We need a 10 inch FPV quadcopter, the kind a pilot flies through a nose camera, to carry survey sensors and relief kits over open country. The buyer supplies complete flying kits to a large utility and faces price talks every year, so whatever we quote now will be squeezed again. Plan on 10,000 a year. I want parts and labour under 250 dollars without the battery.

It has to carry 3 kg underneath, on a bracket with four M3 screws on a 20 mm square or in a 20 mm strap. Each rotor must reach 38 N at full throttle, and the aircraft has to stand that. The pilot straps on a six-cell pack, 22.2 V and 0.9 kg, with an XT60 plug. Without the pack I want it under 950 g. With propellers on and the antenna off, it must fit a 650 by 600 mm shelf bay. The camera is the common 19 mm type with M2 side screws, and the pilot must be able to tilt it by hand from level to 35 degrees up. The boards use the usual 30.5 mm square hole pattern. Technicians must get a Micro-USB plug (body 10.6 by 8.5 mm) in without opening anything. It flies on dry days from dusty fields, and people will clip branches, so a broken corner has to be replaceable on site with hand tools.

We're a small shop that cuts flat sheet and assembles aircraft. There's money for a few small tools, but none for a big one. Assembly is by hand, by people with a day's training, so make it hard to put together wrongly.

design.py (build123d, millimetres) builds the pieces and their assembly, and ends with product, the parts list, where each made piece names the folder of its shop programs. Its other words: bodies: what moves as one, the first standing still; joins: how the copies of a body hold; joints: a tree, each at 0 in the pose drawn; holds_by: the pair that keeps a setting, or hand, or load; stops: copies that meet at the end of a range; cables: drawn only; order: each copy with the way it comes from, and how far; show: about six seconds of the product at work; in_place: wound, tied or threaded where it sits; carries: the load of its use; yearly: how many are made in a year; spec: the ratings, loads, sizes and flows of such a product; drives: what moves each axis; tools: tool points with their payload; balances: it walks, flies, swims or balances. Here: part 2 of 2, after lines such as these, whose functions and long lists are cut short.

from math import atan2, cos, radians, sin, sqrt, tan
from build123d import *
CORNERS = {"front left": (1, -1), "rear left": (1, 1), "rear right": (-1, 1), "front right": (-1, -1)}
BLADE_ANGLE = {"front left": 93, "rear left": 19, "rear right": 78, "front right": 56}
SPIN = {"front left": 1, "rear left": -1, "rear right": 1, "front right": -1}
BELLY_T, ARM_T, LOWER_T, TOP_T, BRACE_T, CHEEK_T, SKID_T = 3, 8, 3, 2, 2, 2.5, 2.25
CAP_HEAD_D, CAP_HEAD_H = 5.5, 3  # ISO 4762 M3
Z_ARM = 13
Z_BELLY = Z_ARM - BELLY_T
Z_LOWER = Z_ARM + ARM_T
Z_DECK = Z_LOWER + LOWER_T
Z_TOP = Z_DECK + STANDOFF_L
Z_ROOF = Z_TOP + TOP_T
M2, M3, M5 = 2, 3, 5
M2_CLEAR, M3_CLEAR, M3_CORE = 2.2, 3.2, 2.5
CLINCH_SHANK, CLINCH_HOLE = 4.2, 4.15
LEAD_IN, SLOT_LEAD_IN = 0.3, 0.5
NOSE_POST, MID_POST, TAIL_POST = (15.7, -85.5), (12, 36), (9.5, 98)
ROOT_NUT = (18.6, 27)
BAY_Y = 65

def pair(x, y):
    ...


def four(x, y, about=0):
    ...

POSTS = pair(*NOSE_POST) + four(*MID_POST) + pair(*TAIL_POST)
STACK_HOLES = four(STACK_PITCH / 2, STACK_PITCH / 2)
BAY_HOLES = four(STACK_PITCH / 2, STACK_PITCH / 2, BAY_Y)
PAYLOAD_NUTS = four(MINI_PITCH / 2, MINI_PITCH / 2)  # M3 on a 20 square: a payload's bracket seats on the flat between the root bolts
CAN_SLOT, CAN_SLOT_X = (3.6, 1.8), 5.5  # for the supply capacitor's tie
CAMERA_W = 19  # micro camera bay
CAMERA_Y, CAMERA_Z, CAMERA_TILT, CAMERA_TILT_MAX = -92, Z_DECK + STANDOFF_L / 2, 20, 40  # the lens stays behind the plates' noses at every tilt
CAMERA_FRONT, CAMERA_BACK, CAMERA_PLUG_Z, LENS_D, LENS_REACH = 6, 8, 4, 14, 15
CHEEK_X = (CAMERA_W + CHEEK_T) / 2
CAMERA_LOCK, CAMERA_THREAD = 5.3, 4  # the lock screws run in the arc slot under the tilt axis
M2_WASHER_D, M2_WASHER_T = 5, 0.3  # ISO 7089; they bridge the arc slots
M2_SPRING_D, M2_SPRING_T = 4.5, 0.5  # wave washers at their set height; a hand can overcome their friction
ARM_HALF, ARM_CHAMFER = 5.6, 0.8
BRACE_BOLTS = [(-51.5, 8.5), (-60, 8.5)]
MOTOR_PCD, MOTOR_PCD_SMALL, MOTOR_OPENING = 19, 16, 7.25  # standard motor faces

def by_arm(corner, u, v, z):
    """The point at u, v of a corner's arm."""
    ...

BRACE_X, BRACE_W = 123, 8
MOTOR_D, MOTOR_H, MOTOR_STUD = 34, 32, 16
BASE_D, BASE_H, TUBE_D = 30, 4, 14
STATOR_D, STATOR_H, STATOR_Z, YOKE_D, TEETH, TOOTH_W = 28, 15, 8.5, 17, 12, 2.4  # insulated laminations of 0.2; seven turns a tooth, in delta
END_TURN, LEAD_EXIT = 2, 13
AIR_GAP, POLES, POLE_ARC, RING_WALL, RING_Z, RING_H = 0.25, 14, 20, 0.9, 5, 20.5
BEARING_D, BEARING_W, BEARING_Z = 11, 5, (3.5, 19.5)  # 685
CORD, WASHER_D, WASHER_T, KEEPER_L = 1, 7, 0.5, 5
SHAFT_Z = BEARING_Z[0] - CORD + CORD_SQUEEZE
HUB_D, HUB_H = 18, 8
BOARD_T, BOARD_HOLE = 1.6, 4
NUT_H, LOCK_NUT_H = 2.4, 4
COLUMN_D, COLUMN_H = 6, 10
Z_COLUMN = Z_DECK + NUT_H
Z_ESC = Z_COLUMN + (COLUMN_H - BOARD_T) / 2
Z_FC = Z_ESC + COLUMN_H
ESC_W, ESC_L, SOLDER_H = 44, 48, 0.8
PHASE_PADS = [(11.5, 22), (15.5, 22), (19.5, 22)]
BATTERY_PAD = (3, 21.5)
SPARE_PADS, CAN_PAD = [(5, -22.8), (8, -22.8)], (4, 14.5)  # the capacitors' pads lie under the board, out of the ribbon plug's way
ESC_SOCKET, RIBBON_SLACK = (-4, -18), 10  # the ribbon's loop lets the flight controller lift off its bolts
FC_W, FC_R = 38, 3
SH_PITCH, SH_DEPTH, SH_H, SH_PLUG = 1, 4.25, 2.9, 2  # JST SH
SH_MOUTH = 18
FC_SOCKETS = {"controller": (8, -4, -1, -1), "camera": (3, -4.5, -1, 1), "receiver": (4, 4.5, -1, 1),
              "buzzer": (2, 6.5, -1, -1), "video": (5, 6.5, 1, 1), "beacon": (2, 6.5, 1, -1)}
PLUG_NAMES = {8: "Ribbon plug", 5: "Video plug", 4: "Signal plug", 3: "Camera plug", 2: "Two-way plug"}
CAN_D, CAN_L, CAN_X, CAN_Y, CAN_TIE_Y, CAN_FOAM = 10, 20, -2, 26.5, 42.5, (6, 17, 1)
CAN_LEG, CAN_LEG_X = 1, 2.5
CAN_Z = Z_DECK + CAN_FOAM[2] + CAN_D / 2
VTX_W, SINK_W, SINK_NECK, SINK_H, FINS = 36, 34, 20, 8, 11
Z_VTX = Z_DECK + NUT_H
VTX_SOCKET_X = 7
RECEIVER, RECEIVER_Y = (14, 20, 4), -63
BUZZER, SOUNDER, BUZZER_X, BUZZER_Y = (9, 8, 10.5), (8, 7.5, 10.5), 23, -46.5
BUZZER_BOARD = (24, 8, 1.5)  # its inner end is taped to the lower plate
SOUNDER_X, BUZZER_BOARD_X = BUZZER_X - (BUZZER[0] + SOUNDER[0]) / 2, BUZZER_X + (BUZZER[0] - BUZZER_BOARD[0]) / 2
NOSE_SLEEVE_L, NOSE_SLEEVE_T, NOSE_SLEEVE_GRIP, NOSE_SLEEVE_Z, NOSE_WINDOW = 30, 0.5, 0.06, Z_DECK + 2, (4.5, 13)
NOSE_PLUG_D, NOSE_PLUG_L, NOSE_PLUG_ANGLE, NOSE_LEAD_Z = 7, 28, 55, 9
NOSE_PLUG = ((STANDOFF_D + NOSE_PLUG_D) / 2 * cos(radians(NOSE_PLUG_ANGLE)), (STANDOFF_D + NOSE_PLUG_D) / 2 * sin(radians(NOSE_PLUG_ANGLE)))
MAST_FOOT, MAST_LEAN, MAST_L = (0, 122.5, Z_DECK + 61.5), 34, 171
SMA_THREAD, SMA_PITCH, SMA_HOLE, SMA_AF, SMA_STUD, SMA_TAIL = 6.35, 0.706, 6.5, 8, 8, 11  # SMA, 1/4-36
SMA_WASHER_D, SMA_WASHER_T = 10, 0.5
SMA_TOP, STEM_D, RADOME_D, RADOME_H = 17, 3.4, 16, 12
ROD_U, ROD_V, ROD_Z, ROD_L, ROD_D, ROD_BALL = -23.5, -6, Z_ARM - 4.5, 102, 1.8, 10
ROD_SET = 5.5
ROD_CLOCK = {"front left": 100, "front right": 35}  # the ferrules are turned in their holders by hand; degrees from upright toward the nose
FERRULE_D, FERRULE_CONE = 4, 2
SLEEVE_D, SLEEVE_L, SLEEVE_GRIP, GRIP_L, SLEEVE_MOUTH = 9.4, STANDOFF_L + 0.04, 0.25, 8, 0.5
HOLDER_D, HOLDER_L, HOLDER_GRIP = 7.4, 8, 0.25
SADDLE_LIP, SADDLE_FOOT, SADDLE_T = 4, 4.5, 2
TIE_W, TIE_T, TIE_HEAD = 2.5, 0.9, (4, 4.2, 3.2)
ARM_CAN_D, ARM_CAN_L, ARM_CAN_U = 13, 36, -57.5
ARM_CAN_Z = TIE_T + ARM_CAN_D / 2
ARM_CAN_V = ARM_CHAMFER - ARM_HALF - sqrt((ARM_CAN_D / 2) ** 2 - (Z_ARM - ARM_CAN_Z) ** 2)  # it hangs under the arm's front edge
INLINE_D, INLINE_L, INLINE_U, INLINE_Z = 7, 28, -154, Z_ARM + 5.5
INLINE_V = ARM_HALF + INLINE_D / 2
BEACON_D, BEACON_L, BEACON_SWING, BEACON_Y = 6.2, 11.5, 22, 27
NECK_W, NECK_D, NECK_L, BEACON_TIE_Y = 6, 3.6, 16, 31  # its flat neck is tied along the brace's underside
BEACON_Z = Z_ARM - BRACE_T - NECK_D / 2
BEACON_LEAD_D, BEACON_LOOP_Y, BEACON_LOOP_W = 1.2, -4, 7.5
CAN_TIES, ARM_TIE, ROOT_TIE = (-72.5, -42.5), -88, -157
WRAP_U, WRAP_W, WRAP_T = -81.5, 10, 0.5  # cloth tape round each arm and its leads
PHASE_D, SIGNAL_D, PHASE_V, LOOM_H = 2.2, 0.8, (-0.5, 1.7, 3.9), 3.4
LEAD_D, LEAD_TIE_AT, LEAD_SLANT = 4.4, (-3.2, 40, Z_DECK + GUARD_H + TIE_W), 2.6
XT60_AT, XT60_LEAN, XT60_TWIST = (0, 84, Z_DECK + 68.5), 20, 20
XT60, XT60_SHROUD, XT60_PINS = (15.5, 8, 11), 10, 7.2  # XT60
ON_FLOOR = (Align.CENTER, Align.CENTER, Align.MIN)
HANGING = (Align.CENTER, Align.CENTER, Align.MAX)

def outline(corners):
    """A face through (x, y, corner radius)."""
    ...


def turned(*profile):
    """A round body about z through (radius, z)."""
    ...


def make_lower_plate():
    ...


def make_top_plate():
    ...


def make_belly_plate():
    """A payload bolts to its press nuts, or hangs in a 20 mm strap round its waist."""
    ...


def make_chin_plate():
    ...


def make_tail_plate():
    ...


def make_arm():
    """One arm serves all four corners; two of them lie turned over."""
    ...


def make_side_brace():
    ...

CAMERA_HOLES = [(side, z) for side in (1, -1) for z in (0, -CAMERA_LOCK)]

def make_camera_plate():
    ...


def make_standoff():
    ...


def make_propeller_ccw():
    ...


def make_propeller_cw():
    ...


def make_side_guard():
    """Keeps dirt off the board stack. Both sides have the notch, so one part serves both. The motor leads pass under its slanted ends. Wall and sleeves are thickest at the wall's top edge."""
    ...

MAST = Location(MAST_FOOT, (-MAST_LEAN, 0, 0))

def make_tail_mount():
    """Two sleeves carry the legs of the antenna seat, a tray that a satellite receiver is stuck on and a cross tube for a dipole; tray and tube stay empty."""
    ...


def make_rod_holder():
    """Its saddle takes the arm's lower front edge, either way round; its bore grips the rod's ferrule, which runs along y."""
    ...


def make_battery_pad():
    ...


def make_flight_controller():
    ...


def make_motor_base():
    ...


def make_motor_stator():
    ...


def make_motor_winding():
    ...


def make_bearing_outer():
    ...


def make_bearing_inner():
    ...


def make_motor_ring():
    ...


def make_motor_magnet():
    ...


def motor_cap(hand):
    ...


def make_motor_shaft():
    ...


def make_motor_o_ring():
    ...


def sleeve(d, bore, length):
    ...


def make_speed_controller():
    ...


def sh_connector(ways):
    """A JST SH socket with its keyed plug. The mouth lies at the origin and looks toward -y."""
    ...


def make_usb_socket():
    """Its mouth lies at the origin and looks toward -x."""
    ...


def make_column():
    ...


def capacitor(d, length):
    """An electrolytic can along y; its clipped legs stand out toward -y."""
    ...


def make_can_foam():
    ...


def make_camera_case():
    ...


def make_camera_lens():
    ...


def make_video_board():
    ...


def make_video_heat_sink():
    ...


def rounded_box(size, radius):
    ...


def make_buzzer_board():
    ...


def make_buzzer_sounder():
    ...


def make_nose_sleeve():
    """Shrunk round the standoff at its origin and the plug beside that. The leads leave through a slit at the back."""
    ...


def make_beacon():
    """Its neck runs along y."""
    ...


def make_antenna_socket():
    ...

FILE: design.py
def make_antenna_plug():
    with BuildPart() as plug:
        with BuildSketch(Plane.XY.offset(3)):
            RegularPolygon(SMA_AF / 2, 6, major_radius=False)
        extrude(amount=7)
        add(turned((0, 10), (3.2, 10), (3.2, 12), (2.5, 12.5), (2.5, SMA_TOP), (0, SMA_TOP)))
        Cylinder(SMA_THREAD / 2, SMA_STUD, align=ON_FLOOR, mode=Mode.SUBTRACT)
    return plug.part


def make_antenna_stem():
    top = MAST_L - RADOME_H
    return turned((0, SMA_TOP), (2.7, SMA_TOP), (2.7, SMA_TOP + 9), (STEM_D / 2, SMA_TOP + 15), (STEM_D / 2, top - 8), (2.2, top - 5), (2.2, top), (0, top))


def make_antenna_cap():
    with BuildPart() as cap:
        with Locations((0, 0, MAST_L)):
            Cylinder(RADOME_D / 2, RADOME_H, align=HANGING)
        fillet(cap.edges().filter_by(GeomType.CIRCLE), 2)
    return cap.part


ROD_ROOT = Location((0, 0, HOLDER_L / 2 + FERRULE_CONE), (0, ROD_SET, 0))


def make_rod():
    end = HOLDER_L / 2
    with BuildPart() as rod:
        add(turned((0, -end), (FERRULE_D / 2, -end), (FERRULE_D / 2, end), (ROD_D / 2 + LEAD_IN, end + FERRULE_CONE + LEAD_IN), (0, end + FERRULE_CONE + LEAD_IN)))
        with Locations(ROD_ROOT):
            Cylinder(ROD_D / 2, ROD_L + ROD_BALL / 4, align=ON_FLOOR)
    return rod.part


def make_rod_ball():
    with BuildPart() as ball:
        with Locations(ROD_ROOT * Pos(0, 0, ROD_L)):
            Sphere(ROD_BALL / 2)
        add(make_rod(), mode=Mode.SUBTRACT)
    return ball.part


def capsule(d, length):
    with BuildPart() as body:
        Cylinder(d / 2, length, rotation=(90, 0, 0))
        fillet(body.edges().filter_by(GeomType.CIRCLE), d / 4)
    return body.part


def xt60_section(grow):
    x, y = XT60[0] / 2 + grow, XT60[1] / 2 + grow
    return outline([(-x, -y, 0.8), (x - 2.5, -y, 0.8), (x, 2.5 - y, 0.8), (x, y - 2.5, 0.8), (x - 2.5, y, 0.8), (-x, y, 0.8)])


def make_battery_plug():
    with BuildPart() as plug:
        with BuildSketch(Plane.XY.offset(XT60_SHROUD)):
            add(xt60_section(0))
        extrude(amount=XT60[2])
        with BuildSketch(Plane.XY.offset(XT60_SHROUD + XT60[2])):
            add(xt60_section(-0.9))
            with Locations(*pair(XT60_PINS / 2, 0)):
                Circle(1.75, mode=Mode.SUBTRACT)
        extrude(amount=-7.5, mode=Mode.SUBTRACT)
    return plug.part


def make_plug_shroud():
    with BuildPart() as shroud:
        extrude(xt60_section(0.4), amount=XT60_SHROUD)
        chamfer(shroud.faces().sort_by(Axis.Z)[0].edges(), 0.6)
    return shroud.part


def cable_tie(corners, rounds, head):
    """A tie drawn tight round a bar of these corners and round things (x, z, diameter); its head stands at (x, z, angle)."""
    with BuildSketch() as bundle:
        if corners:
            Polygon(*corners, align=None)
        for x, z, d in rounds:
            with Locations((x, z)):
                Circle(d / 2)
        make_hull()
    with BuildPart() as tie:
        with BuildSketch(Plane.XZ):
            add(offset(bundle.sketch, TIE_T, mode=Mode.PRIVATE))
            add(bundle.sketch, mode=Mode.SUBTRACT)
        extrude(amount=TIE_W / 2, both=True)
        with Locations(Location((head[0], 0, head[1]), (0, head[2], 0)) * Pos(0, 0, TIE_T / 2)):
            Box(*TIE_HEAD, align=ON_FLOOR)
    return tie.part


def lead_wrap(corners):
    with BuildPart() as wrap:
        with BuildSketch(Plane.XZ):
            bundle = Polygon(*corners, align=None, mode=Mode.PRIVATE)
            add(offset(bundle, WRAP_T, mode=Mode.PRIVATE))
            add(bundle, mode=Mode.SUBTRACT)
        extrude(amount=WRAP_W / 2, both=True)
    return wrap.part


def arm_bundle(wires):
    """The section of an arm with wires of this height on it."""
    top = Z_LOWER + wires
    return [(-ARM_HALF, Z_ARM), (ARM_HALF, Z_ARM), (ARM_HALF, top - 0.6), (ARM_HALF - 0.6, top), (0.6 - ARM_HALF, top), (-ARM_HALF, top - 0.6)]


def make_lead_tie():
    """It lies level, so its z is the body's y; the leads cross it at a slant."""
    x, y, _ = LEAD_TIE_AT
    leads = [(x + dx, lead_y, LEAD_D) for dx, lead_y in four(LEAD_D / 2, LEAD_SLANT, y)]
    return cable_tie([], [(-MID_POST[0], MID_POST[1], SLEEVE_D), *leads], (x + LEAD_D, y, 90))


def make_can_tie():
    """It passes through two slots in the lower plate."""
    x = CAN_SLOT_X - TIE_T / 2
    return cable_tie([(-x, Z_LOWER), (x, Z_LOWER), (x, Z_DECK), (-x, Z_DECK)], [(0, CAN_Z, CAN_D)], (0, Z_LOWER, 180))


LOOM, MOTOR_LOOM = arm_bundle(LOOM_H), arm_bundle(PHASE_D + 0.1)
BRACE_LOOM = [(-BRACE_W / 2, Z_ARM - BRACE_T), (BRACE_W / 2, Z_ARM - BRACE_T), (BRACE_W / 2, Z_ARM),
              (BRACE_W / 2 - 1, Z_ARM + BEACON_LEAD_D + 0.2), (-BRACE_W / 4, Z_ARM + BEACON_LEAD_D + 0.2), (-BRACE_W / 2, Z_ARM)]


# ======== Standard fasteners ========
def socket_screw(d, length, head, key, key_depth):
    """head: its outline from the shank to the top, as (radius, z)."""
    top = head[-1][1]
    with BuildPart() as screw:
        add(turned((0, -length), (0.38 * d, -length), (d / 2, 0.12 * d - length), *head, (0, top)))
        with BuildSketch(Plane.XY.offset(top)):
            RegularPolygon(key / 2, 6, major_radius=False)
        extrude(amount=-key_depth, mode=Mode.SUBTRACT)
    return screw.part


def cap_screw(length):
    return socket_screw(M3, length, [(1.5, 0), (CAP_HEAD_D / 2, 0), (CAP_HEAD_D / 2, 2.7), (2.5, CAP_HEAD_H)], 2.5, 1.6)


def button_screw(length):
    return socket_screw(M3, length, [(1.5, 0), (2.85, 0), (2.85, 0.25), (2.6, 0.7), (2, 1.3), (1.25, 1.65)], 2, 1)


def make_sunk_screw():
    return socket_screw(M3, 12, [(1.5, -1.86), (3.36, 0)], 2, 1.3)


def make_camera_screw():
    return socket_screw(M2, 6, [(1, 0), (1.9, 0), (1.9, 1.8), (1.75, 2)], 1.5, 1.1)


def nut(d, flats, height, collar=0, flange=0):
    with BuildPart() as part:
        with BuildSketch():
            RegularPolygon(flats / 2, 6, major_radius=False)
        extrude(amount=height)
        add(turned((0, 0), (flats / 2, 0), (0.6 * flats, 0.4), (0.6 * flats, height - 0.4), (flats / 2, height), (0, height)), mode=Mode.INTERSECT)
        if collar:
            add(turned((0, height), (0.47 * flats, height), (0.47 * flats, height + collar - 0.4), (0.4 * flats, height + collar), (0, height + collar)))
        if flange:
            add(turned((0, 0), (flange / 2, 0), (flange / 2, 0.8), (flats / 2 - 0.2, 1.6), (0, 1.6)))
        Hole(d / 2)
    return part.part


def make_press_nut():
    return turned((M3 / 2, -0.9), (CLINCH_SHANK / 2, -0.9), (CLINCH_SHANK / 2, 0), (3.15, 0), (3.15, 1.5), (M3 / 2, 1.5))


# ======== Places ========
FRONT = ("front left", "front right")


def outward(corner):
    return Vector(by_arm(corner, 1, 0, 0)) - Vector(by_arm(corner, 0, 0, 0))


def inboard(corner):
    return Vector(by_arm(corner, 0, 1, 0)) - Vector(by_arm(corner, 0, 0, 0))


def arm_place(corner):
    return Plane(by_arm(corner, 0, 0, Z_ARM + ARM_T / 2), outward(corner), outward(corner).cross(inboard(corner))).location


def across_arm(corner, u, v=0, z=0):
    return Plane(by_arm(corner, u, v, z), inboard(corner), (0, 0, 1)).location


def along_arm(corner, u, v, z):
    return Plane(by_arm(corner, u, v, z), (0, 0, 1), outward(corner)).location


def rod_place(corner):
    clock = radians(ROD_CLOCK[corner])
    way = Vector(0, 0, cos(clock)) - inboard(corner) * sin(clock)
    return Plane(by_arm(corner, ROD_U, ROD_V, ROD_Z), way, outward(corner)).location


def motor_place(corner, z=0):
    return Plane(by_arm(corner, 0, 0, Z_LOWER + z), outward(corner), (0, 0, 1)).location


def rotor_place(corner, z=0):
    return Location(by_arm(corner, 0, 0, Z_LOWER + z), (0, 0, BLADE_ANGLE[corner]))


def from_below(x, y, z):
    return Location((x, y, z), (0, 180, 0))


def socket_place(name):
    _, x, end, side = FC_SOCKETS[name]
    return Plane((x, end * SH_MOUTH, Z_FC + BOARD_T * (side > 0)), (-end * side, 0, 0), (0, 0, side)).location


CAMERA = Location((0, CAMERA_Y, CAMERA_Z), (-CAMERA_TILT, 0, 0))
CAMERA_SEATS = [CAMERA * Location((side * (CAMERA_W / 2 + CHEEK_T), 0, z), (0, 90 * side, 0)) for side, z in CAMERA_HOLES]
PLUG = Location(XT60_AT, (-XT60_LEAN, 0, XT60_TWIST))
NOSE_PLUG_AT = (NOSE_POST[0] + NOSE_PLUG[0], NOSE_POST[1] + NOSE_PLUG[1])
BRACE_PLACES = [by_arm(c, u, v, 0)[:2] for c in CORNERS for u, v in BRACE_BOLTS]
MOTOR_HOLES = four(MOTOR_PCD / 2 * cos(radians(45)), MOTOR_PCD / 2 * sin(radians(45)))
TWO_WAY_SOCKETS = [name for name, socket in FC_SOCKETS.items() if socket[0] == 2]

if __name__ == "__main__":
    arm, brace, cheek, standoff = make_arm(), make_side_brace(), make_camera_plate(), make_standoff()
    ccw, cw, holder, guard = make_propeller_ccw(), make_propeller_cw(), make_rod_holder(), make_side_guard()
    base, stator, winding = make_motor_base(), make_motor_stator(), make_motor_winding()
    outer_ring, inner_ring, ring, magnet = make_bearing_outer(), make_bearing_inner(), make_motor_ring(), make_motor_magnet()
    ccw_cap, cw_cap = motor_cap(1), motor_cap(-1)
    shaft, o_ring, washer = make_motor_shaft(), make_motor_o_ring(), sleeve(WASHER_D, M3_CLEAR, WASHER_T)
    button = {length: button_screw(length) for length in (KEEPER_L, 8, 12, 16, 30)}
    bolt = {length: cap_screw(length) for length in (16, 20)}
    sunk_screw, camera_screw, press_nut = make_sunk_screw(), make_camera_screw(), make_press_nut()
    camera_washer = sleeve(M2_WASHER_D, M2_CLEAR, M2_WASHER_T)
    camera_spring = sleeve(M2_SPRING_D, M2_CLEAR, M2_SPRING_T)
    plain_nut, lock_nut, prop_nut = nut(M3, 5.5, NUT_H), nut(M3, 5.5, NUT_H, LOCK_NUT_H - NUT_H), nut(M5, 8, 4.7, 1.5, 11)
    column, plug = make_column(), {ways: sh_connector(ways) for ways in PLUG_NAMES}
    arm_can, rod, ball, wrap = capacitor(ARM_CAN_D, ARM_CAN_L), make_rod(), make_rod_ball(), lead_wrap(LOOM)
    arm_tie = cable_tie(LOOM, [], (ARM_HALF, Z_LOWER - 1, 90))
    motor_tie = cable_tie(MOTOR_LOOM, [], (ARM_HALF, Z_LOWER - 1, 90))
    can_tie = cable_tie(LOOM, [(ARM_CAN_V, ARM_CAN_Z, ARM_CAN_D)], (ARM_CAN_V - ARM_CAN_D / 2, ARM_CAN_Z, -90))
    rod_tie = cable_tie(MOTOR_LOOM, [(ROD_V, ROD_Z, HOLDER_D), (0.5 - ARM_HALF - SADDLE_T, Z_ARM + SADDLE_LIP - 0.5, 1)], (ARM_HALF, Z_ARM + 3, 90))
    inline_tie = cable_tie(LOOM, [(INLINE_V, INLINE_Z, INLINE_D)], (-ARM_HALF, Z_ARM + 3, -90))
    brace_tie = cable_tie(BRACE_LOOM, [(x, z, NECK_D) for x, z in pair((NECK_W - NECK_D) / 2, BEACON_Z)], (0, Z_ARM + BEACON_LEAD_D, 0))

    assembly = Compound(children=[
        Location((0, 0, Z_LOWER)) * make_lower_plate(),  # Lower plate-1
        Location((0, 0, Z_TOP)) * make_top_plate(),  # Top plate-1
        Location((0, 0, Z_BELLY)) * make_belly_plate(),  # Belly plate-1
        from_below(0, 0, Z_LOWER) * make_chin_plate(),  # Chin plate-1
        from_below(0, 0, Z_LOWER) * make_tail_plate(),  # Tail plate-1
        *[arm_place(c) * arm for c in CORNERS],  # Arm
        *[Location((side * BRACE_X, 0, Z_ARM - BRACE_T), (0, 0, 90 - 90 * side)) * brace for side in (1, -1)],  # Side brace
        *[Plane((x - CHEEK_T / 2, y, CAMERA_Z), (0, 1, 0), (1, 0, 0)).location * cheek for x, y in pair(CHEEK_X, CAMERA_Y)],  # Camera plate
        *[Location((x, y, Z_DECK)) * standoff for x, y in POSTS],  # Standoff
        *[Location((x, y, Z_DECK)) * press_nut for x, y in four(*ROOT_NUT)],  # Press nut
        *[Location((x, y, Z_ARM)) * press_nut for x, y in PAYLOAD_NUTS],  # Payload nut
        *[from_below(x, y, Z_BELLY) * bolt[16] for x, y in four(*ROOT_NUT)],  # Outer root bolt
        *[from_below(x, y, Z_BELLY) * bolt[20] for x, y in four(*MID_POST)],  # Inner root bolt
        *[from_below(x, y, Z_LOWER - SKID_T + 0.04) * sunk_screw for x, y in pair(*NOSE_POST) + pair(*TAIL_POST)],  # Skid screw
        *[Location((x, y, Z_ROOF)) * button[8] for x, y in POSTS],  # Top screw
        *[from_below(x, y, Z_ARM - BRACE_T) * button[16] for x, y in BRACE_PLACES],  # Brace bolt
        *[Location((x, y, Z_LOWER)) * lock_nut for x, y in BRACE_PLACES],  # Brace nut
        *[motor_place(c) * base for c in CORNERS],  # Motor base
        *[motor_place(c) * stator for c in CORNERS],  # Motor stator
        *[motor_place(c) * winding for c in CORNERS],  # Motor winding
        *[motor_place(c, z) * outer_ring for c in CORNERS for z in BEARING_Z],  # Motor bearing outer ring
        *[rotor_place(c, z) * inner_ring for c in CORNERS for z in BEARING_Z],  # Motor bearing inner ring
        *[rotor_place(c) * ring for c in CORNERS],  # Motor bell ring
        *[rotor_place(c) * Rot(0, 0, 360 * k / POLES) * magnet for c in CORNERS for k in range(POLES)],  # Motor magnet
        *[rotor_place(c) * ccw_cap for c in CORNERS if SPIN[c] > 0],  # Motor bell cap CCW
        *[rotor_place(c) * cw_cap for c in CORNERS if SPIN[c] < 0],  # Motor bell cap CW
        *[rotor_place(c) * shaft for c in CORNERS],  # Motor shaft
        *[rotor_place(c, (SHAFT_Z + BEARING_Z[0]) / 2) * o_ring for c in CORNERS],  # Motor O-ring
        *[rotor_place(c, SHAFT_Z - WASHER_T) * washer for c in CORNERS],  # Motor washer
        *[rotor_place(c) * from_below(0, 0, SHAFT_Z - WASHER_T) * button[KEEPER_L] for c in CORNERS],  # Motor shaft screw
        *[motor_place(c) * from_below(x, y, -ARM_T) * button[12] for c in CORNERS for x, y in MOTOR_HOLES],  # Motor screw
        *[rotor_place(c, MOTOR_H) * ccw for c in CORNERS if SPIN[c] > 0],  # Propeller CCW
        *[rotor_place(c, MOTOR_H) * cw for c in CORNERS if SPIN[c] < 0],  # Propeller CW
        *[rotor_place(c, MOTOR_H + HUB_H) * prop_nut for c in CORNERS],  # Propeller nut
        *[from_below(x, y, Z_LOWER) * button[30] for x, y in STACK_HOLES],  # Stack bolt
        *[Location((x, y, Z_DECK)) * plain_nut for x, y in STACK_HOLES],  # Stack foot nut
        *[Location((x, y, Z_COLUMN + k * COLUMN_H)) * column for k in (0, 1) for x, y in STACK_HOLES],  # Silicone column
        *[Location((x, y, Z_COLUMN + 2 * COLUMN_H)) * lock_nut for x, y in STACK_HOLES],  # Stack top nut
        Location((0, 0, Z_ESC)) * make_speed_controller(),  # Speed controller-1
        Location((0, 0, Z_FC)) * make_flight_controller(),  # Flight controller-1
        Location((-FC_W / 2, 0, Z_FC + BOARD_T)) * make_usb_socket(),  # USB socket-1
        Location((*ESC_SOCKET, Z_ESC + BOARD_T)) * plug[8],  # Speed controller plug-1
        socket_place("controller") * plug[8],  # Ribbon plug-1
        socket_place("video") * plug[5],  # Video plug-1
        socket_place("receiver") * plug[4],  # Signal plug-1
        socket_place("camera") * plug[3],  # Camera plug-1
        *[socket_place(name) * plug[2] for name in TWO_WAY_SOCKETS],  # Two-way plug
        Location((CAN_X, CAN_Y + CAN_L / 2, Z_DECK)) * make_can_foam(),  # Supply capacitor foam-1
        Location((CAN_X, CAN_Y + CAN_L / 2, CAN_Z)) * capacitor(CAN_D, CAN_L),  # Supply capacitor-1
        Location((CAN_X, CAN_TIE_Y, 0)) * make_can_tie(),  # Supply capacitor tie-1
        PLUG * make_battery_plug(),  # Battery plug-1
        PLUG * make_plug_shroud(),  # Battery plug shroud-1
        CAMERA * make_camera_case(),  # Camera case-1
        CAMERA * Rot(90, 0, 0) * make_camera_lens(),  # Camera lens-1
        *[place * camera_washer for place in CAMERA_SEATS],  # Camera washer
        *[place * Pos(0, 0, M2_WASHER_T) * camera_spring for place in CAMERA_SEATS],  # Camera spring
        *[place * Pos(0, 0, M2_WASHER_T + M2_SPRING_T) * camera_screw for place in CAMERA_SEATS],  # Camera screw
        Location((0, BAY_Y, Z_VTX)) * make_video_board(),  # Video transmitter-1
        Location((0, BAY_Y, Z_VTX + BOARD_T)) * make_video_heat_sink(),  # Video heat sink-1
        *[from_below(x, y, Z_LOWER) * button[12] for x, y in BAY_HOLES],  # Video screw
        *[Location((x, y, Z_DECK)) * plain_nut for x, y in BAY_HOLES],  # Video spacer
        *[Location((x, y, Z_VTX + BOARD_T)) * lock_nut for x, y in BAY_HOLES],  # Video nut
        Location((0, RECEIVER_Y, Z_DECK)) * rounded_box(RECEIVER, 1),  # Receiver-1
        Location((BUZZER_BOARD_X, BUZZER_Y, Z_DECK)) * make_buzzer_board(),  # Buzzer board-1
        Location((BUZZER_X, BUZZER_Y, Z_DECK + BUZZER_BOARD[2])) * rounded_box(BUZZER, 0.8),  # Buzzer-1
        Location((SOUNDER_X, BUZZER_Y, Z_DECK + BUZZER_BOARD[2])) * make_buzzer_sounder(),  # Buzzer sounder-1
        Location((*NOSE_PLUG_AT, NOSE_SLEEVE_Z + NOSE_SLEEVE_L / 2), (90, 0, 0)) * capsule(NOSE_PLUG_D, NOSE_PLUG_L),  # Buzzer plug-1
        Location((*NOSE_POST, NOSE_SLEEVE_Z)) * make_nose_sleeve(),  # Nose sleeve-1
        *[Location((0, 0, Z_DECK), (0, 0, turn)) * guard for turn in (0, 180)],  # Side guard
        Location((0, TAIL_POST[1], Z_DECK)) * make_tail_mount(),  # Tail mount-1
        MAST * make_antenna_socket(),  # Antenna socket-1
        MAST * sleeve(SMA_WASHER_D, SMA_HOLE, SMA_WASHER_T),  # Antenna socket washer-1
        MAST * Pos(0, 0, SMA_WASHER_T) * nut(SMA_THREAD, SMA_AF, 2),  # Antenna socket nut-1
        MAST * make_antenna_plug(),  # Antenna plug-1
        MAST * make_antenna_stem(),  # Antenna stem-1
        MAST * make_antenna_cap(),  # Antenna cap-1
        Location((0, 0, Z_ROOF)) * make_battery_pad(),  # Battery pad-1
        *[across_arm(c, ROD_U, ROD_V, ROD_Z) * holder for c in FRONT],  # Rod holder
        *[rod_place(c) * rod for c in FRONT],  # Rod antenna
        *[rod_place(c) * ball for c in FRONT],  # Rod antenna tip
        *[along_arm(c, ARM_CAN_U, ARM_CAN_V, ARM_CAN_Z) * Rot(-90, 0, 0) * arm_can for c in FRONT],  # Arm capacitor
        across_arm("rear left", INLINE_U, INLINE_V, INLINE_Z) * capsule(INLINE_D, INLINE_L),  # Beacon plug-1
        Location((BRACE_X, BEACON_Y, BEACON_Z)) * make_beacon(),  # Beacon-1
        *[across_arm(c, ARM_TIE) * arm_tie for c in (*FRONT, "rear left")],  # Arm tie
        across_arm("rear right", ARM_TIE) * motor_tie,  # Motor lead tie-1
        *[across_arm(c, WRAP_U) * wrap for c in (*FRONT, "rear left")],  # Arm wrap
        across_arm("rear right", WRAP_U) * lead_wrap(MOTOR_LOOM),  # Motor lead wrap-1
        *[across_arm(c, u) * can_tie for c in FRONT for u in CAN_TIES],  # Capacitor tie
        *[across_arm(c, ROD_U) * rod_tie for c in FRONT],  # Rod tie
        across_arm("rear left", ROOT_TIE) * inline_tie,  # Root tie-1
        Location((BRACE_X, BEACON_TIE_Y, 0)) * brace_tie,  # Brace tie-1
        Location((0, 0, LEAD_TIE_AT[2]), (-90, 0, 0)) * make_lead_tie(),  # Battery lead tie-1
    ])

# ======== Product data ========
def copies(name, count, first=1):
    return [f"{name}-{k}" for k in range(first, first + count)]


def share(name, each, index):
    """The copies of a piece that belong to the corner of this index."""
    return copies(name, each, index * each + 1)


def made(folder, material, finish, **more):
    return {"folder": folder, "material": material, "finish": finish, **more}


def unit(name, material, finish, grams, **more):
    return {"bought": name, "material": material, "finish": finish, "grams": grams, **more}


def thread(male, d, pitch, start, end):
    return {"male": male, "d": d, "pitch": pitch, "from": list(start), "to": list(end)}


def put(names, way, travel):
    return {"put": names, "from": list(way), "travel": travel}


def point(place, *xyz):
    return tuple((place * Pos(*xyz)).position)


def wire(d, colour, points, start=None, end=None, last="frame"):
    """A lead through points; it leaves the first along start and reaches the last along end."""
    at = [Vector(p) for p in points]
    runs = [(b - a).normalized() for a, b in zip(at, at[1:])]
    ways = [Vector(start or runs[0]), *(a + b for a, b in zip(runs, runs[1:])), Vector(end or runs[-1])]
    bodies = ["frame"] * (len(at) - 1) + [last]
    return {"d": d, "finish": f"{colour} plastic", "through": [[b, list(p), list(w.normalized())] for b, p, w in zip(bodies, at, ways)]}


def loom(colours, points, start, end, last="frame"):
    """Signal wires side by side, at the pitch of their plugs."""
    across = [(k - (len(colours) - 1) / 2) * SH_PITCH for k in range(len(colours))]
    return [wire(SIGNAL_D, colour, [(x + dx, y, z) for x, y, z in points], start, end, last) for colour, dx in zip(colours, across)]


def half_turn(a, b, way):
    """Points of a half circle from a to b that bulges along way."""
    middle, arm = (Vector(a) + Vector(b)) / 2, (Vector(a) - Vector(b)) / 2
    return [tuple(middle + arm * cos(radians(t)) + Vector(way) * arm.length * sin(radians(t))) for t in range(0, 181, 45)]


def plug_back(name, pin=0):
    return point(socket_place(name), pin * SH_PITCH, -SH_PLUG, SH_H / 2)


def buzzer_leads(colour, k):
    """One core from the flight controller to the in-line plug at the nose, and the buzzer's own pale one from there."""
    x, y, z = NOSE_PLUG_AT[0], NOSE_PLUG_AT[1] + NOSE_PLUG_D / 2, NOSE_SLEEVE_Z + NOSE_LEAD_Z
    return [wire(SIGNAL_D, colour, [plug_back("buzzer", -k / 2), (4.5 + k / 2, -36, Z_DECK + 14), (6 + k / 2, -52, Z_DECK + 11), (15 + k / 2, -63, Z_DECK + 7),
                                    (x + k / 2, y, z - 4)], FORWARD, FORWARD),
            wire(1.4, "#d9d0b8", [(x + 0.7 * k, y, z + 3), (BUZZER_X - 0.5 + 2 * k, BUZZER_Y - BUZZER[1] / 2, Z_DECK + 9.5)], AFT, AFT)]


def beacon_leads(colour, k):
    """One core from the flight controller to the in-line plug, and one from there along arm and brace, where its spare length loops round the edge."""
    c, side, lying = "rear left", k * BEACON_LEAD_D / 2, Z_ARM + BEACON_LEAD_D / 2 + 0.1
    inner, outer = (by_arm(c, INLINE_U + end * INLINE_L / 2, INLINE_V, INLINE_Z + k) for end in (-1, 1))
    x, edge, under = BRACE_X + 1.5 + side, BRACE_X + BRACE_W / 2 + BEACON_LEAD_D, BEACON_Z - side
    return [wire(SIGNAL_D, colour, [plug_back("beacon", -k / 2), (12 + k, 27.5, Z_DECK + 14), (21, 29 + k, Z_DECK + 9), (26, 27.5 + k, Z_DECK + 2 + k), inner], AFT, outward(c)),
            wire(BEACON_LEAD_D, colour, [outer, by_arm(c, -124, 6 + side, Z_LOWER + 3), by_arm(c, -100, 2.5 + side, Z_LOWER + 2.7),
                                         by_arm(c, WRAP_U, 2.5 + side, Z_LOWER + 2.7), by_arm(c, -72, 6 + side, Z_LOWER + 2.7), (BRACE_X - 4 + side, 81, Z_LOWER + 1),
                                         (x, 62, lying + 1.5), (x, 44, lying), (x, BEACON_TIE_Y, lying),
                                         (x + 0.5, BEACON_LOOP_Y + 18, lying), (edge - 0.5 + side, BEACON_LOOP_Y + 7, lying - side / 2),
                                         *half_turn((edge, BEACON_LOOP_Y, under), (edge - BEACON_LOOP_W, BEACON_LOOP_Y, under), FORWARD),
                                         (BRACE_X, BEACON_Y - NECK_L / 2, under)], outward(c), AFT)]

def can_lead(colour, side):
    """From a leg of the supply capacitor to its pad under the speed controller, in a bow."""
    return wire(1.5, colour, [(CAN_X + side * CAN_LEG_X, CAN_Y - CAN_LEG, CAN_Z), (CAN_X / 2 + side * 3.2, 20, Z_DECK + 3.4), (side * CAN_PAD[0], CAN_PAD[1], Z_UNDER_PADS - 0.75)],
                start=(0, -1, -1), end=(0, -1, 0.5))


def phase_lead(corner, k):
    (sx, sy), (x, y), v = CORNERS[corner], PHASE_PADS[k], PHASE_V[k]
    lying = Z_LOWER + PHASE_D / 2 + 0.1
    return wire(PHASE_D, "black", [(sx * x, sy * y, Z_PADS + PHASE_D / 2), by_arm(corner, -176, v * 1.2, Z_DECK + 6), by_arm(corner, -159, v, lying + 0.5),
                                   by_arm(corner, -146, v, lying), by_arm(corner, -136, v, lying), by_arm(corner, -40, v, lying),
                                   by_arm(corner, -LEAD_EXIT, v - PHASE_V[1], lying)],
                start=(sx * 0.7, sy, 0.12), end=outward(corner))


def twisted(corner, colour, side):
    """One wire of the pair that runs from a spare supply pad to an arm's capacitor."""
    sx, (x, y) = CORNERS[corner][0], SPARE_PADS[side > 0]
    twist = [by_arm(corner, -156 + 8 * k, -3.2 + 0.7 * side * cos(k * radians(90)), Z_LOWER + 1.6 + 0.7 * side * sin(k * radians(90))) for k in range(12)]
    u = ARM_CAN_U + ARM_CAN_L / 2 + CAN_LEG
    over = Z_ARM + 5.8 - 0.8 * side
    loop = half_turn(by_arm(corner, u, -7, over), by_arm(corner, u, ARM_CAN_V, ARM_CAN_Z + CAN_LEG_X * side), outward(corner))
    return wire(1.3, colour, [(sx * x, y, Z_UNDER_PADS - 0.65), (sx * 14, -28.5, Z_DECK + 4.5), by_arm(corner, -171, -1.6, Z_DECK + 1.5), *twist,
                              by_arm(corner, -52, -6.5, over + 2.5), *loop], start=(sx, -0.8, -0.1), end=-outward(corner))


def antenna_lead(corner):
    sx, beside = CORNERS[corner][0], -ARM_HALF - 0.8
    return wire(1.1, RED, [(sx * RECEIVER[0] / 2, RECEIVER_Y + 4, Z_DECK + 2), (sx * 16.5, RECEIVER_Y + 7, Z_DECK + 1.3), (sx * 22.5, BUZZER_Y - 2.5, Z_LOWER + 1.2),
                           by_arm(corner, -159, -5, Z_LOWER + 0.7), by_arm(corner, -135, -4.9, Z_LOWER + 0.7), by_arm(corner, -72, -4.9, Z_LOWER + 0.7),
                           by_arm(corner, -60, beside, Z_LOWER - 0.5), by_arm(corner, -48, beside, Z_ARM + 2.6), by_arm(corner, -40, beside, Z_ARM + 1.6),
                           by_arm(corner, -33.5, beside, Z_ARM - 2.2), by_arm(corner, ROD_U - HOLDER_L / 2, ROD_V, ROD_Z)], start=(sx, 0, 0), end=outward(corner))


def ribbon():
    """A loop between the two boards' plugs."""
    ends = [Vector(ESC_PLUG), Vector(plug_back("controller"))]
    return [tuple(ends[0]), *half_turn(*(end + Vector(FORWARD) * RIBBON_SLACK for end in ends), FORWARD), tuple(ends[1])]


def battery_lead(colour, side):
    (x, y, z), pad, half = LEAD_TIE_AT, side * BATTERY_PAD[0], side * LEAD_D / 2
    return wire(LEAD_D, colour, [(pad, BATTERY_PAD[1], Z_PADS + LEAD_D / 2), (x + half, y, z), (half - 1.5, 52, Z_TOP + 1.5), (pad, 70, Z_ROOF + 14.5),
                                 point(PLUG, side * XT60_PINS / 2, 0, 0)], start=(-0.1, 1, 0.6), end=Plane(PLUG).z_dir)


Z_PADS, Z_UNDER_PADS = Z_ESC + BOARD_T + SOLDER_H, Z_ESC - SOLDER_H
ESC_PLUG = (ESC_SOCKET[0], ESC_SOCKET[1] - SH_PLUG, Z_ESC + BOARD_T + SH_H / 2)
VTX_PLUG = (VTX_SOCKET_X, BAY_Y - VTX_W / 2 - SH_PLUG, Z_VTX + BOARD_T + SH_H / 2)
UP, DOWN, FORWARD, AFT = (0, 0, 1), (0, 0, -1), (0, -1, 0), (0, 1, 0)
RED = "#b02436"
MAST_WAY = tuple(Plane(MAST).z_dir)
CARBON, MOULDED = ("carbon fibre", "#2a2b2d plastic"), ("TPU", "#262729 plastic")
MOTOR = "brushless outrunner motor 2815, 900 KV, shaft 5, 25.2 V 58 A, N42SH magnets, seat with two pins for counter-clockwise or three for clockwise"
CAMERA_UNIT = "FPV camera 19 mm, analogue, 5-24 V 0.6 W, with brass M2 inserts"
VIDEO_UNIT = "video transmitter 5.8 GHz, 7-26 V 6 W, with heat sink"
PROPELLER = "three-blade propeller 10 x 5 inch, bore 5, glass-filled nylon, balanced"
ANTENNA_UNIT = "antenna 5.8 GHz, circular polarised, SMA, 170 mm"
ROD_UNIT = "rod antenna 2.4 GHz with coaxial lead"
BUZZER_UNIT = "lost-model buzzer, 5 V 0.2 W"
INLINE_PLUG = "two-pole in-line plug pair in heat-shrink sleeve"
PLUG_UNIT = "XT60H plug with shroud, 60 A"
ESC_UNIT = "four-in-one brushless speed controller, 25.2 V, 4 x 60 A, with current sensor"
TIE, LONG_TIE = (unit(f"cable tie 2.5 x {length}, nylon, 80 N", "pa66", "black plastic", 0.2, flexible=True) for length in (100, 160))
BLACK = "blackened steel"

FIXED_PARTS = [("Motor base", 1), ("Motor stator", 1), ("Motor winding", 1), ("Motor bearing outer ring", 2)]
TURNING_PARTS = [("Motor bell ring", 1), ("Motor shaft", 1), ("Motor magnet", POLES), ("Motor bearing inner ring", 2),
                 ("Motor O-ring", 1), ("Motor washer", 1), ("Motor shaft screw", 1)]
PROPELLERS = ["Propeller CCW-1", "Propeller CW-1", "Propeller CCW-2", "Propeller CW-2"]
CAPS = ["Motor bell cap CCW-1", "Motor bell cap CW-1", "Motor bell cap CCW-2", "Motor bell cap CW-2"]
FRONT_ARMS, REAR_ARMS = ["Arm-1", "Arm-4"], ["Arm-2", "Arm-3"]
STANDOFFS = copies("Standoff", len(POSTS))
THREAD_LOCKED = [*zip(copies("Outer root bolt", 4), copies("Press nut", 4)), *zip(copies("Inner root bolt", 4), STANDOFFS[2:6]),
                 *zip(copies("Skid screw", 4), STANDOFFS[:2] + STANDOFFS[6:]), *zip(copies("Top screw", 8), STANDOFFS),
                 *zip(copies("Stack bolt", 4), copies("Stack foot nut", 4)), *zip(copies("Video screw", 4), copies("Video spacer", 4))]
BOARD_PLUGS = {"controller": "Ribbon plug-1", "video": "Video plug-1", "receiver": "Signal plug-1", "camera": "Camera plug-1",
               **dict(zip(TWO_WAY_SOCKETS, copies("Two-way plug", 2)))}
SLEEVED = [*zip(["Side guard-1"] * 2 + ["Side guard-2"] * 2, STANDOFFS[2:6]), *zip(["Tail mount-1"] * 2, STANDOFFS[6:])]
WRAPS = [*copies("Arm wrap", 3), "Motor lead wrap-1"]


def motor_parts(parts, index):
    return [copy for name, each in parts for copy in share(name, each, index)]


def rotor_turns(degrees):
    return {f"{c} rotor": SPIN[c] * degrees for c in CORNERS}


product = {
    "name": "10 inch FPV quadcopter",
    "yearly": 10000,
    "balances": True,
    "pieces": {
        "Lower plate": made("lower_plate", *CARBON),
        "Top plate": made("top_plate", "carbon fibre", "#3c3e3f plastic"),
        "Belly plate": made("belly_plate", *CARBON),
        "Chin plate": made("chin_plate", *CARBON),
        "Tail plate": made("tail_plate", *CARBON),
        "Arm": made("arm", *CARBON),
        "Side brace": made("side_brace", "phenolic laminate", "#3c3e3f plastic"),
        "Camera plate": made("camera_plate", "phenolic laminate", "#2a2b2d plastic"),
        "Standoff": made("standoff", "aluminium 7075-T6", "#7a1c2a anodised"),
        "Side guard": made("side_guard", *MOULDED),
        "Tail mount": made("tail_mount", *MOULDED),
        "Rod holder": made("rod_holder", *MOULDED),
        "Battery pad": made("battery_pad", "rubber EPDM", "black rubber"),
        "Flight controller": made("flight_controller", "FR4", "black plastic"),
        "Motor base": unit(MOTOR, "aluminium 7075", "black anodised", 8, threads=[thread(False, M3, 0.5, (x, y, 0), (x, y, BASE_H)) for x, y in MOTOR_HOLES]),
        "Motor stator": unit(MOTOR, "electrical steel", "#3d5a46 paint", 23),
        "Motor winding": unit(MOTOR, "copper", "#6b3222 paint", 14.7),
        "Motor bearing outer ring": unit(MOTOR, "bearing steel", "steel", 1.1),
        "Motor bearing inner ring": unit(MOTOR, "bearing steel", "steel", 0.8),
        "Motor bell ring": unit(MOTOR, "steel", "#303234 paint", 22.4),
        "Motor magnet": unit(MOTOR, "neodymium", "nickel", 0.67),
        "Motor bell cap CCW": unit(MOTOR, "aluminium 7075", "#6e1423 anodised", 4.5),
        "Motor bell cap CW": unit(MOTOR, "aluminium 7075", "#6e1423 anodised", 4.5),
        "Motor shaft": unit(MOTOR, "stainless steel", "stainless steel", 6.5, threads=[thread(True, M5, 0.8, (0, 0, MOTOR_H + 4), (0, 0, MOTOR_H + MOTOR_STUD))]),
        "Motor O-ring": unit(MOTOR, "rubber NBR", "black rubber", 0.02),
        "Motor washer": unit(MOTOR, "brass", "brass", 0.1),
        "Motor shaft screw": unit(MOTOR, "steel", BLACK, 0.5),
        "Propeller CCW": unit(f"{PROPELLER}, counter-clockwise", "PA6-GF30", "#3a3d3f plastic", 15.5),
        "Propeller CW": unit(f"{PROPELLER}, clockwise", "PA6-GF30", "#3a3d3f plastic", 15.5),
        "Speed controller": unit(ESC_UNIT, "FR4", "#1c2230 plastic", 16),
        "Speed controller plug": unit(ESC_UNIT, "pa66", "white plastic", 0.2),
        **{name: unit(f"JST SH socket with keyed plug, {ways} ways", "pa66", "white plastic", 0.025 * ways) for ways, name in PLUG_NAMES.items()},
        "USB socket": unit("Micro-USB B socket", "stainless steel", "stainless steel", 0.3),
        "Silicone column": unit("silicone stack grommet M3 x 10", "silicone", "#1c1c1e rubber", 0.25),
        "Supply capacitor": unit("electrolytic capacitor 1000 uF 35 V, low ESR, 10 x 20", "aluminium", "black plastic", 2.5),
        "Supply capacitor foam": unit("self-adhesive foam tape 6 x 1", "foam", "black rubber", 0.02),
        "Arm capacitor": unit("electrolytic capacitor 2200 uF 35 V, low ESR, 13 x 36", "aluminium", "#3b3d40 plastic", 6),
        "Battery plug": unit(PLUG_UNIT, "pa66", "#ecd060 plastic", 3),
        "Battery plug shroud": unit(PLUG_UNIT, "pa66", "#6a6a66 plastic", 1),
        "Camera case": unit(CAMERA_UNIT, "ABS", "#2c2d2f plastic", 5,
                            threads=[thread(False, M2, 0.4, (s * CAMERA_W / 2, 0, z), (s * (CAMERA_W / 2 - CAMERA_THREAD), 0, z)) for s, z in CAMERA_HOLES]),
        "Camera lens": unit(CAMERA_UNIT, "glass", "black plastic", 3),
        "Video transmitter": unit(VIDEO_UNIT, "FR4", "black plastic", 7),
        "Video heat sink": unit(VIDEO_UNIT, "aluminium", "black anodised", 9),
        "Receiver": unit("diversity radio receiver 2.4 GHz, 5 V 0.5 W, sleeved", "FR4", "black plastic", 2),
        "Buzzer": unit(BUZZER_UNIT, "ABS", "#4a6f9c plastic", 0.8),
        "Buzzer sounder": unit(BUZZER_UNIT, "ABS", "#c9bfc0 plastic", 0.7),
        "Buzzer board": unit(BUZZER_UNIT, "FR4", "black plastic", 0.5),
        "Buzzer plug": unit(INLINE_PLUG, "pa66", "#5e1824 plastic", 1),
        "Nose sleeve": unit("heat-shrink sleeve 12.7, polyolefin, 30 long", "HDPE", "#5e1824 plastic", 0.6, flexible=True),
        "Beacon": unit("LED beacon, 5 V 0.3 W, sleeved", "PC", "#2c2d2f plastic", 0.6),
        "Beacon plug": unit(INLINE_PLUG, "pa66", "#9c1f30 plastic", 1),
        "Antenna socket": unit("SMA bulkhead socket on an MMCX lead", "brass", "gold", 3, threads=[thread(True, SMA_THREAD, SMA_PITCH, (0, 0, -1), (0, 0, SMA_STUD))]),
        "Antenna socket washer": unit("SMA toothed lock washer 1/4", "phosphor bronze", "gold", 0.2),
        "Antenna socket nut": unit("SMA panel nut 1/4-36", "brass", "gold", 0.4, threads=[thread(False, SMA_THREAD, SMA_PITCH, (0, 0, 0), (0, 0, 2))]),
        "Antenna plug": unit(ANTENNA_UNIT, "brass", "gold", 3, threads=[thread(False, SMA_THREAD, SMA_PITCH, (0, 0, 3), (0, 0, SMA_STUD))]),
        "Antenna stem": unit(ANTENNA_UNIT, "copper", "black plastic", 4),
        "Antenna cap": unit(ANTENNA_UNIT, "PC", "#7c2230 plastic", 2),
        "Rod antenna": unit(ROD_UNIT, "pa66", "#d8d2d0 plastic", 1.2),
        "Rod antenna tip": unit(ROD_UNIT, "ABS", "black plastic", 0.5),
        "Press nut": {"bought": "CLINCH M3"},
        "Payload nut": {"bought": "CLINCH M3"},
        "Outer root bolt": {"bought": "ISO4762 M3x16", "finish": BLACK},
        "Inner root bolt": {"bought": "ISO4762 M3x20", "finish": BLACK},
        "Skid screw": {"bought": "ISO10642 M3x12", "finish": BLACK},
        "Top screw": {"bought": "ISO7380 M3x8", "finish": BLACK},
        "Brace bolt": {"bought": "ISO7380 M3x16", "finish": BLACK},
        "Brace nut": {"bought": "ISO10511 M3", "finish": BLACK},
        "Motor screw": {"bought": "ISO7380 M3x12", "finish": BLACK},
        "Propeller nut": unit("nylon-insert lock nut M5 with serrated flange", "aluminium", "black anodised", 0.7, threads=[thread(False, M5, 0.8, (0, 0, 0), (0, 0, 4.7))]),
        "Stack bolt": {"bought": "ISO7380 M3x30", "finish": BLACK},
        "Stack foot nut": {"bought": "ISO4032 M3"},
        "Stack top nut": {"bought": "ISO10511 M3", "finish": BLACK},
        "Camera washer": {"bought": "ISO7089 M2", "finish": BLACK},
        "Camera spring": unit("wave spring washer M2, 10 N at 0.5 high", "stainless steel", "stainless steel", 0.02),
        "Camera screw": {"bought": "ISO4762 M2x6", "finish": BLACK},
        "Video screw": {"bought": "ISO7380 M3x12", "finish": BLACK},
        "Video spacer": {"bought": "ISO4032 M3", "finish": BLACK},
        "Video nut": {"bought": "ISO10511 M3", "finish": BLACK},
        **{name: TIE for name in ("Arm tie", "Motor lead tie", "Rod tie", "Root tie", "Brace tie", "Battery lead tie", "Supply capacitor tie")},
        **{name: unit("cloth harness tape 10 wide", "fabric", "#333436 plastic", 0.2) for name in ("Arm wrap", "Motor lead wrap")},
        "Capacitor tie": LONG_TIE,
    },
    "bodies": {
        "frame": ["Lower plate-1"],
        **{f"{c} rotor": [*motor_parts(TURNING_PARTS, k), CAPS[k], PROPELLERS[k], f"Propeller nut-{k + 1}"] for k, c in enumerate(CORNERS)},
        "camera": ["Camera case-1", "Camera lens-1", *copies("Camera washer", 4), *copies("Camera spring", 4), *copies("Camera screw", 4)],
    },
    "joins": [
        *[[copy, "Lower plate-1", "press"] for copy in copies("Press nut", 4)],
        *[[copy, "Belly plate-1", "press"] for copy in copies("Payload nut", 4)],
        *[[mount, standoff, "press"] for mount, standoff in SLEEVED],
        *[[copy, "Flight controller-1", "solder"] for copy in BOARD_PLUGS.values()],
        ["USB socket-1", "Flight controller-1", "solder"],
        *[[f"Motor shaft-{k}", bell_cap, "press"] for k, bell_cap in enumerate(CAPS, 1)],
        *[[screw, f"Motor base-{k + 1}", "glue"] for k in range(4) for screw in share("Motor screw", 4, k)],
        *[[screw, thread_in, "glue"] for screw, thread_in in THREAD_LOCKED],
        *[[screw, "Camera case-1", "glue"] for screw in copies("Camera screw", 4)],
        *[[wrap, arm, "glue"] for wrap, arm in zip(WRAPS, FRONT_ARMS + REAR_ARMS)],
        ["Supply capacitor foam-1", "Lower plate-1", "glue"],
        ["Receiver-1", "Lower plate-1", "glue"],
        ["Buzzer board-1", "Lower plate-1", "glue"],
        ["Battery pad-1", "Top plate-1", "glue"],
        *[[f"Rod antenna-{k}", f"{other}-{k}", how] for k in (1, 2) for other, how in (("Rod holder", "press"), ("Rod antenna tip", "glue"))],
        *[["Nose sleeve-1", held, "press"] for held in (STANDOFFS[0], "Buzzer plug-1")],  # a shrink fit
        *[[tie, arm, "tie"] for tie, arm in zip([*copies("Arm tie", 3), "Motor lead tie-1"], FRONT_ARMS + REAR_ARMS)],
        ["Battery lead tie-1", "Side guard-2", "tie"],
        *[["Supply capacitor tie-1", held, "tie"] for held in ("Lower plate-1", "Supply capacitor-1")],
        *[[tie, held, "tie"] for k in (0, 1) for tie in share("Capacitor tie", 2, k) for held in (FRONT_ARMS[k], f"Arm capacitor-{k + 1}")],
        *[[f"Rod tie-{k + 1}", held, "tie"] for k in (0, 1) for held in (FRONT_ARMS[k], f"Rod holder-{k + 1}")],
        *[["Root tie-1", held, "tie"] for held in (REAR_ARMS[0], "Beacon plug-1")],
        *[["Brace tie-1", held, "tie"] for held in ("Side brace-1", "Beacon-1")],
    ],
    "joints": [
        *[{"name": f"{c} rotor", "type": "hinge", "on": "frame", "moves": f"{c} rotor", "at": list(by_arm(c, 0, 0, Z_LOWER + STATOR_Z)), "axis": list(UP)} for c in CORNERS],
        {"name": "camera tilt", "type": "hinge", "on": "frame", "moves": "camera", "at": [0, CAMERA_Y, CAMERA_Z], "axis": [-1, 0, 0],
         "range": [-CAMERA_TILT, CAMERA_TILT_MAX - CAMERA_TILT], "holds_by": ["Camera screw-1", "Camera plate-1"]},
    ],
    "stops": [{"joint": "camera tilt", "at": tilt - CAMERA_TILT, "between": ["Camera screw-2", "Camera plate-1"]} for tilt in (0, CAMERA_TILT_MAX)],
    # 0.0106 N m an ampere at 30 A and at 58 A; 900 rpm a volt at 22.2 V without load. The speed controller brakes electrically.
    # A propeller gives 38 N at 15,500 rpm for 0.58 N m. With payload and a 0.9 kg pack the aircraft hovers at 8,600 rpm, 0.18 N m and 35 A in all.
    # Each propeller nut, tightened to 2 N m, sinks the seat's teeth into the hub. Their flanks bear 1.7 N m, and a tenth of the clamp keeps them in at peak torque.
    "drives": [{"joint": f"{c} rotor", "by": [f"Motor stator-{k + 1}", f"Motor bell ring-{k + 1}"], "rated": 0.32, "peak": 0.6, "speed": 120000, "brake": False}
               for k, c in enumerate(CORNERS)],
    "tools": [{"on": "Belly plate-1", "at": [0, 0, Z_BELLY], "payload_kg": 3}],
    "carries": [{"on": ["Battery pad-1"], "newtons": 27},  # the pilot's 0.9 kg pack at 3 g; its two straps pass over the pad and under the top plate
                {"on": copies("Payload nut", 4), "newtons": 88}],  # the payload at 3 g; the laden aircraft starts from a stand under its arms
    # Battery rail, 22.2 V (25.2 V full), 60 A continuous and 120 A for 5 s: from the pilot's six-cell pack through the XT60 plug and two
    #   12 AWG leads to the speed controller. It feeds the three capacitors, and over the ribbon the flight controller (0.5 A).
    #   Motors and flight supply have no fuse, whose blowing would drop the aircraft. The flight controller reads the shunt and guards plug and
    #   leads: after 5 s at 120 A (107 N of thrust; the leads warm by 33 K) it holds the draw to 60 A (66 N, 1.4 times the laden weight)
    #   for a minute. Within that sum a single motor may take its 58 A to steer. It also warns of a low pack.
    # 12 V rail, 1 A, from a 65 V converter behind its own 1 A fuse and surge diode: video transmitter and camera (0.55 A).
    # 5 V rail, 1 A, from a second 65 V converter: receiver and the 3.3 V regulator; buzzer and beacon each through a switched regulator that limits at 0.2 A.
    # 3.3 V rail, 0.3 A, from its regulator: processor, gyroscope with accelerometer, barometer and video overlay.
    # Each motor: one 60 A channel of the speed controller, three 18 AWG leads along its arm. It has no encoder and no brake.
    # The ribbon carries supply, ground, four throttle signals, current reading and telemetry.
    # Camera, receiver, video transmitter, buzzer and beacon have keyed plugs of 3, 4, 5, 2 and 2 ways on the flight controller; the antennas have coaxial leads.
    # Stop: the radio's disarm switch or loss of signal cuts all four channels; pulling the XT60 plug cuts the supply.
    "cables": [
        battery_lead(RED, -1),
        battery_lead("black", 1),
        can_lead(RED, -1),
        can_lead("black", 1),
        *[phase_lead(c, k) for c in CORNERS for k in range(3)],
        *[twisted(c, colour, side) for c in FRONT for colour, side in ((RED, 1), ("black", -1))],
        *[antenna_lead(c) for c in FRONT],
        *loom([*["white"] * 6, "black", "red"], ribbon(), FORWARD, AFT),
        *loom(["red", "black", "yellow"], [plug_back("camera"), (-3, -42, Z_DECK + 24), (0, -64, Z_DECK + 16), point(CAMERA, 0, CAMERA_BACK + SH_PLUG, CAMERA_PLUG_Z)],
              FORWARD, -Plane(CAMERA).y_dir, "camera"),
        *loom(["red", "black", "white", "green"], [plug_back("receiver"), (1, -36, Z_DECK + 12), (0, RECEIVER_Y + RECEIVER[1] / 2, Z_DECK + 2)], FORWARD, FORWARD),
        *loom(["white", "yellow", "black", "black", "red"], [plug_back("video"), (4.5, 35, Z_DECK + 15), VTX_PLUG], AFT, AFT),
        wire(2, "black", [(0, BAY_Y + VTX_W / 2 + 2, Z_VTX + BOARD_T + 1.8), (0, 95.5, Z_DECK + 15), (0, 101.5, Z_DECK + 32), point(MAST, 0, 0, -SMA_TAIL)], AFT, MAST_WAY),
        *[lead for colour, k in ((RED, 1), ("black", -1)) for lead in buzzer_leads(colour, k) + beacon_leads(colour, k)],
    ],
    # The frame is built upright, on a table with rests under the arms. The eight root bolts stand in the belly plate as dowels: each arm drops
    # over two of them and the lower plate over all, and they are then driven from below into press nuts and standoffs.
    "order": [
        put(["Belly plate-1"], UP, 20),
        put(copies("Payload nut", 4), UP, 10),
        put(copies("Outer root bolt", 4) + copies("Inner root bolt", 4), DOWN, 25),
        *[step for k, c in enumerate(CORNERS) for step in (
            {"group": f"{c} arm", "steps": [put([f"Arm-{k + 1}"], UP, 10), put([*motor_parts(FIXED_PARTS + TURNING_PARTS, k), CAPS[k]], UP, 20),
                                            put(share("Motor screw", 4, k), DOWN, 20)]},
            put([f"@{c} arm"], UP, 25))],
        {"group": "deck", "steps": [put(["Lower plate-1"], UP, 10),
                                    put(copies("Stack bolt", 4), DOWN, 40), put(copies("Stack foot nut", 4), UP, 35),
                                    put(copies("Video screw", 4), DOWN, 20), put(copies("Video spacer", 4), UP, 15),
                                    put(["Chin plate-1"], DOWN, 20), put(copies("Skid screw", 2), DOWN, 20), put(STANDOFFS[:2], UP, 20),
                                    put(["Tail plate-1"], DOWN, 20), put(copies("Skid screw", 2, 3), DOWN, 20), put(STANDOFFS[6:], UP, 20)]},
        put(["@deck"], UP, 20),
        put(copies("Press nut", 4), UP, 10),  # each is drawn into the plate by its bolt
        put(STANDOFFS[2:6], UP, 20),
        *[step for k in (0, 1) for step in (put([f"Side brace-{k + 1}"], DOWN, 20), put(share("Brace bolt", 4, k), DOWN, 20), put(share("Brace nut", 4, k), UP, 15))],
        put(["Supply capacitor foam-1"], UP, 10),
        {"group": "power board", "steps": [put(["Speed controller-1", "Speed controller plug-1"], UP, 10), put(copies("Silicone column", 4), UP, 15)]},
        put(["@power board"], UP, 45),
        put(["Supply capacitor-1"], UP, 40),  # it comes with the power board, on its leads
        {"put": ["Supply capacitor tie-1"], "in_place": "tied"},
        {"group": "control board", "steps": [put(["Flight controller-1"], UP, 10), put(["USB socket-1"], UP, 10),
                                             *[put([copy], (0, 0, FC_SOCKETS[name][3]), 10) for name, copy in BOARD_PLUGS.items()],
                                             put(copies("Silicone column", 4, 5), UP, 15)]},
        put(["@control board"], UP, 30),
        put(copies("Stack top nut", 4), UP, 15),  # set to nip the columns lightly
        put(["Video transmitter-1", "Video heat sink-1"], UP, 40),
        put(copies("Video nut", 4), UP, 15),
        put(["Receiver-1"], UP, 40),
        put(["Buzzer board-1", "Buzzer-1", "Buzzer sounder-1"], UP, 40),
        put(["Buzzer plug-1"], UP, 40),
        put(["Nose sleeve-1"], UP, 40),  # it is shrunk on with hot air
        put(copies("Camera plate", 2), UP, 45),
        put(["Camera case-1", "Camera lens-1"], (0, -1, 0), 35),
        *[put(share(name, 2, k), (side, 0, 0), 15) for k, side in enumerate((1, -1)) for name in ("Camera washer", "Camera spring", "Camera screw")],
        put(copies("Side guard", 2), UP, 40),
        {"put": ["Battery lead tie-1"], "in_place": "tied"},
        {"group": "tail", "steps": [put(["Tail mount-1"], UP, 10), put(["Antenna socket-1"], [-w for w in MAST_WAY], 12),
                                    put(["Antenna socket washer-1"], MAST_WAY, 15), put(["Antenna socket nut-1"], MAST_WAY, 15)]},
        put(["@tail"], UP, 40),
        put(["Top plate-1"], UP, 50),
        put(copies("Top screw", 8), UP, 15),
        put(["Battery pad-1"], UP, 10),
        # The plug comes with the power board, on its leads, and is passed through the top plate's window; it is listed once it stands there
        put(["Battery plug-1", "Battery plug shroud-1"], UP, 30),
        put(["Antenna plug-1", "Antenna stem-1", "Antenna cap-1"], MAST_WAY, 15),
        *[step for k, c in enumerate(FRONT, 1) for step in (
            {"group": f"{c} rod", "steps": [put([f"Rod antenna-{k}", f"Rod antenna tip-{k}"], UP, 10), put([f"Rod holder-{k}"], -outward(c), 15)]},
            put([f"@{c} rod"], DOWN, 20),
            put([f"Arm capacitor-{k}"], DOWN, 20))],
        put(["Beacon plug-1"], inboard("rear left"), 15),
        put(["Beacon-1"], DOWN, 15),
        {"put": WRAPS, "in_place": "wound"},
        {"put": [*copies("Rod tie", 2), *copies("Capacitor tie", 4), *copies("Arm tie", 3), "Motor lead tie-1", "Root tie-1", "Brace tie-1"], "in_place": "tied"},
        put(PROPELLERS, UP, 25),
        put(copies("Propeller nut", 4), UP, 15),
    ],
    "show": [
        {"move": {"camera tilt": -CAMERA_TILT}, "seconds": 0.6},
        {"move": {"camera tilt": CAMERA_TILT_MAX - CAMERA_TILT}, "seconds": 0.8},
        {"move": {"camera tilt": 0}, "seconds": 0.5},
        {"move": rotor_turns(360), "seconds": 1.3, "steady": True},
        {"move": rotor_turns(2520), "seconds": 3, "steady": True},
    ],
    "spec": {"grams": 920, "volts": 22.2,
             "loads": [{"on": f"Motor base-{k}", "newtons": 38, "way": list(UP)} for k in range(1, 5)]},  # the greatest thrust of each rotor
}
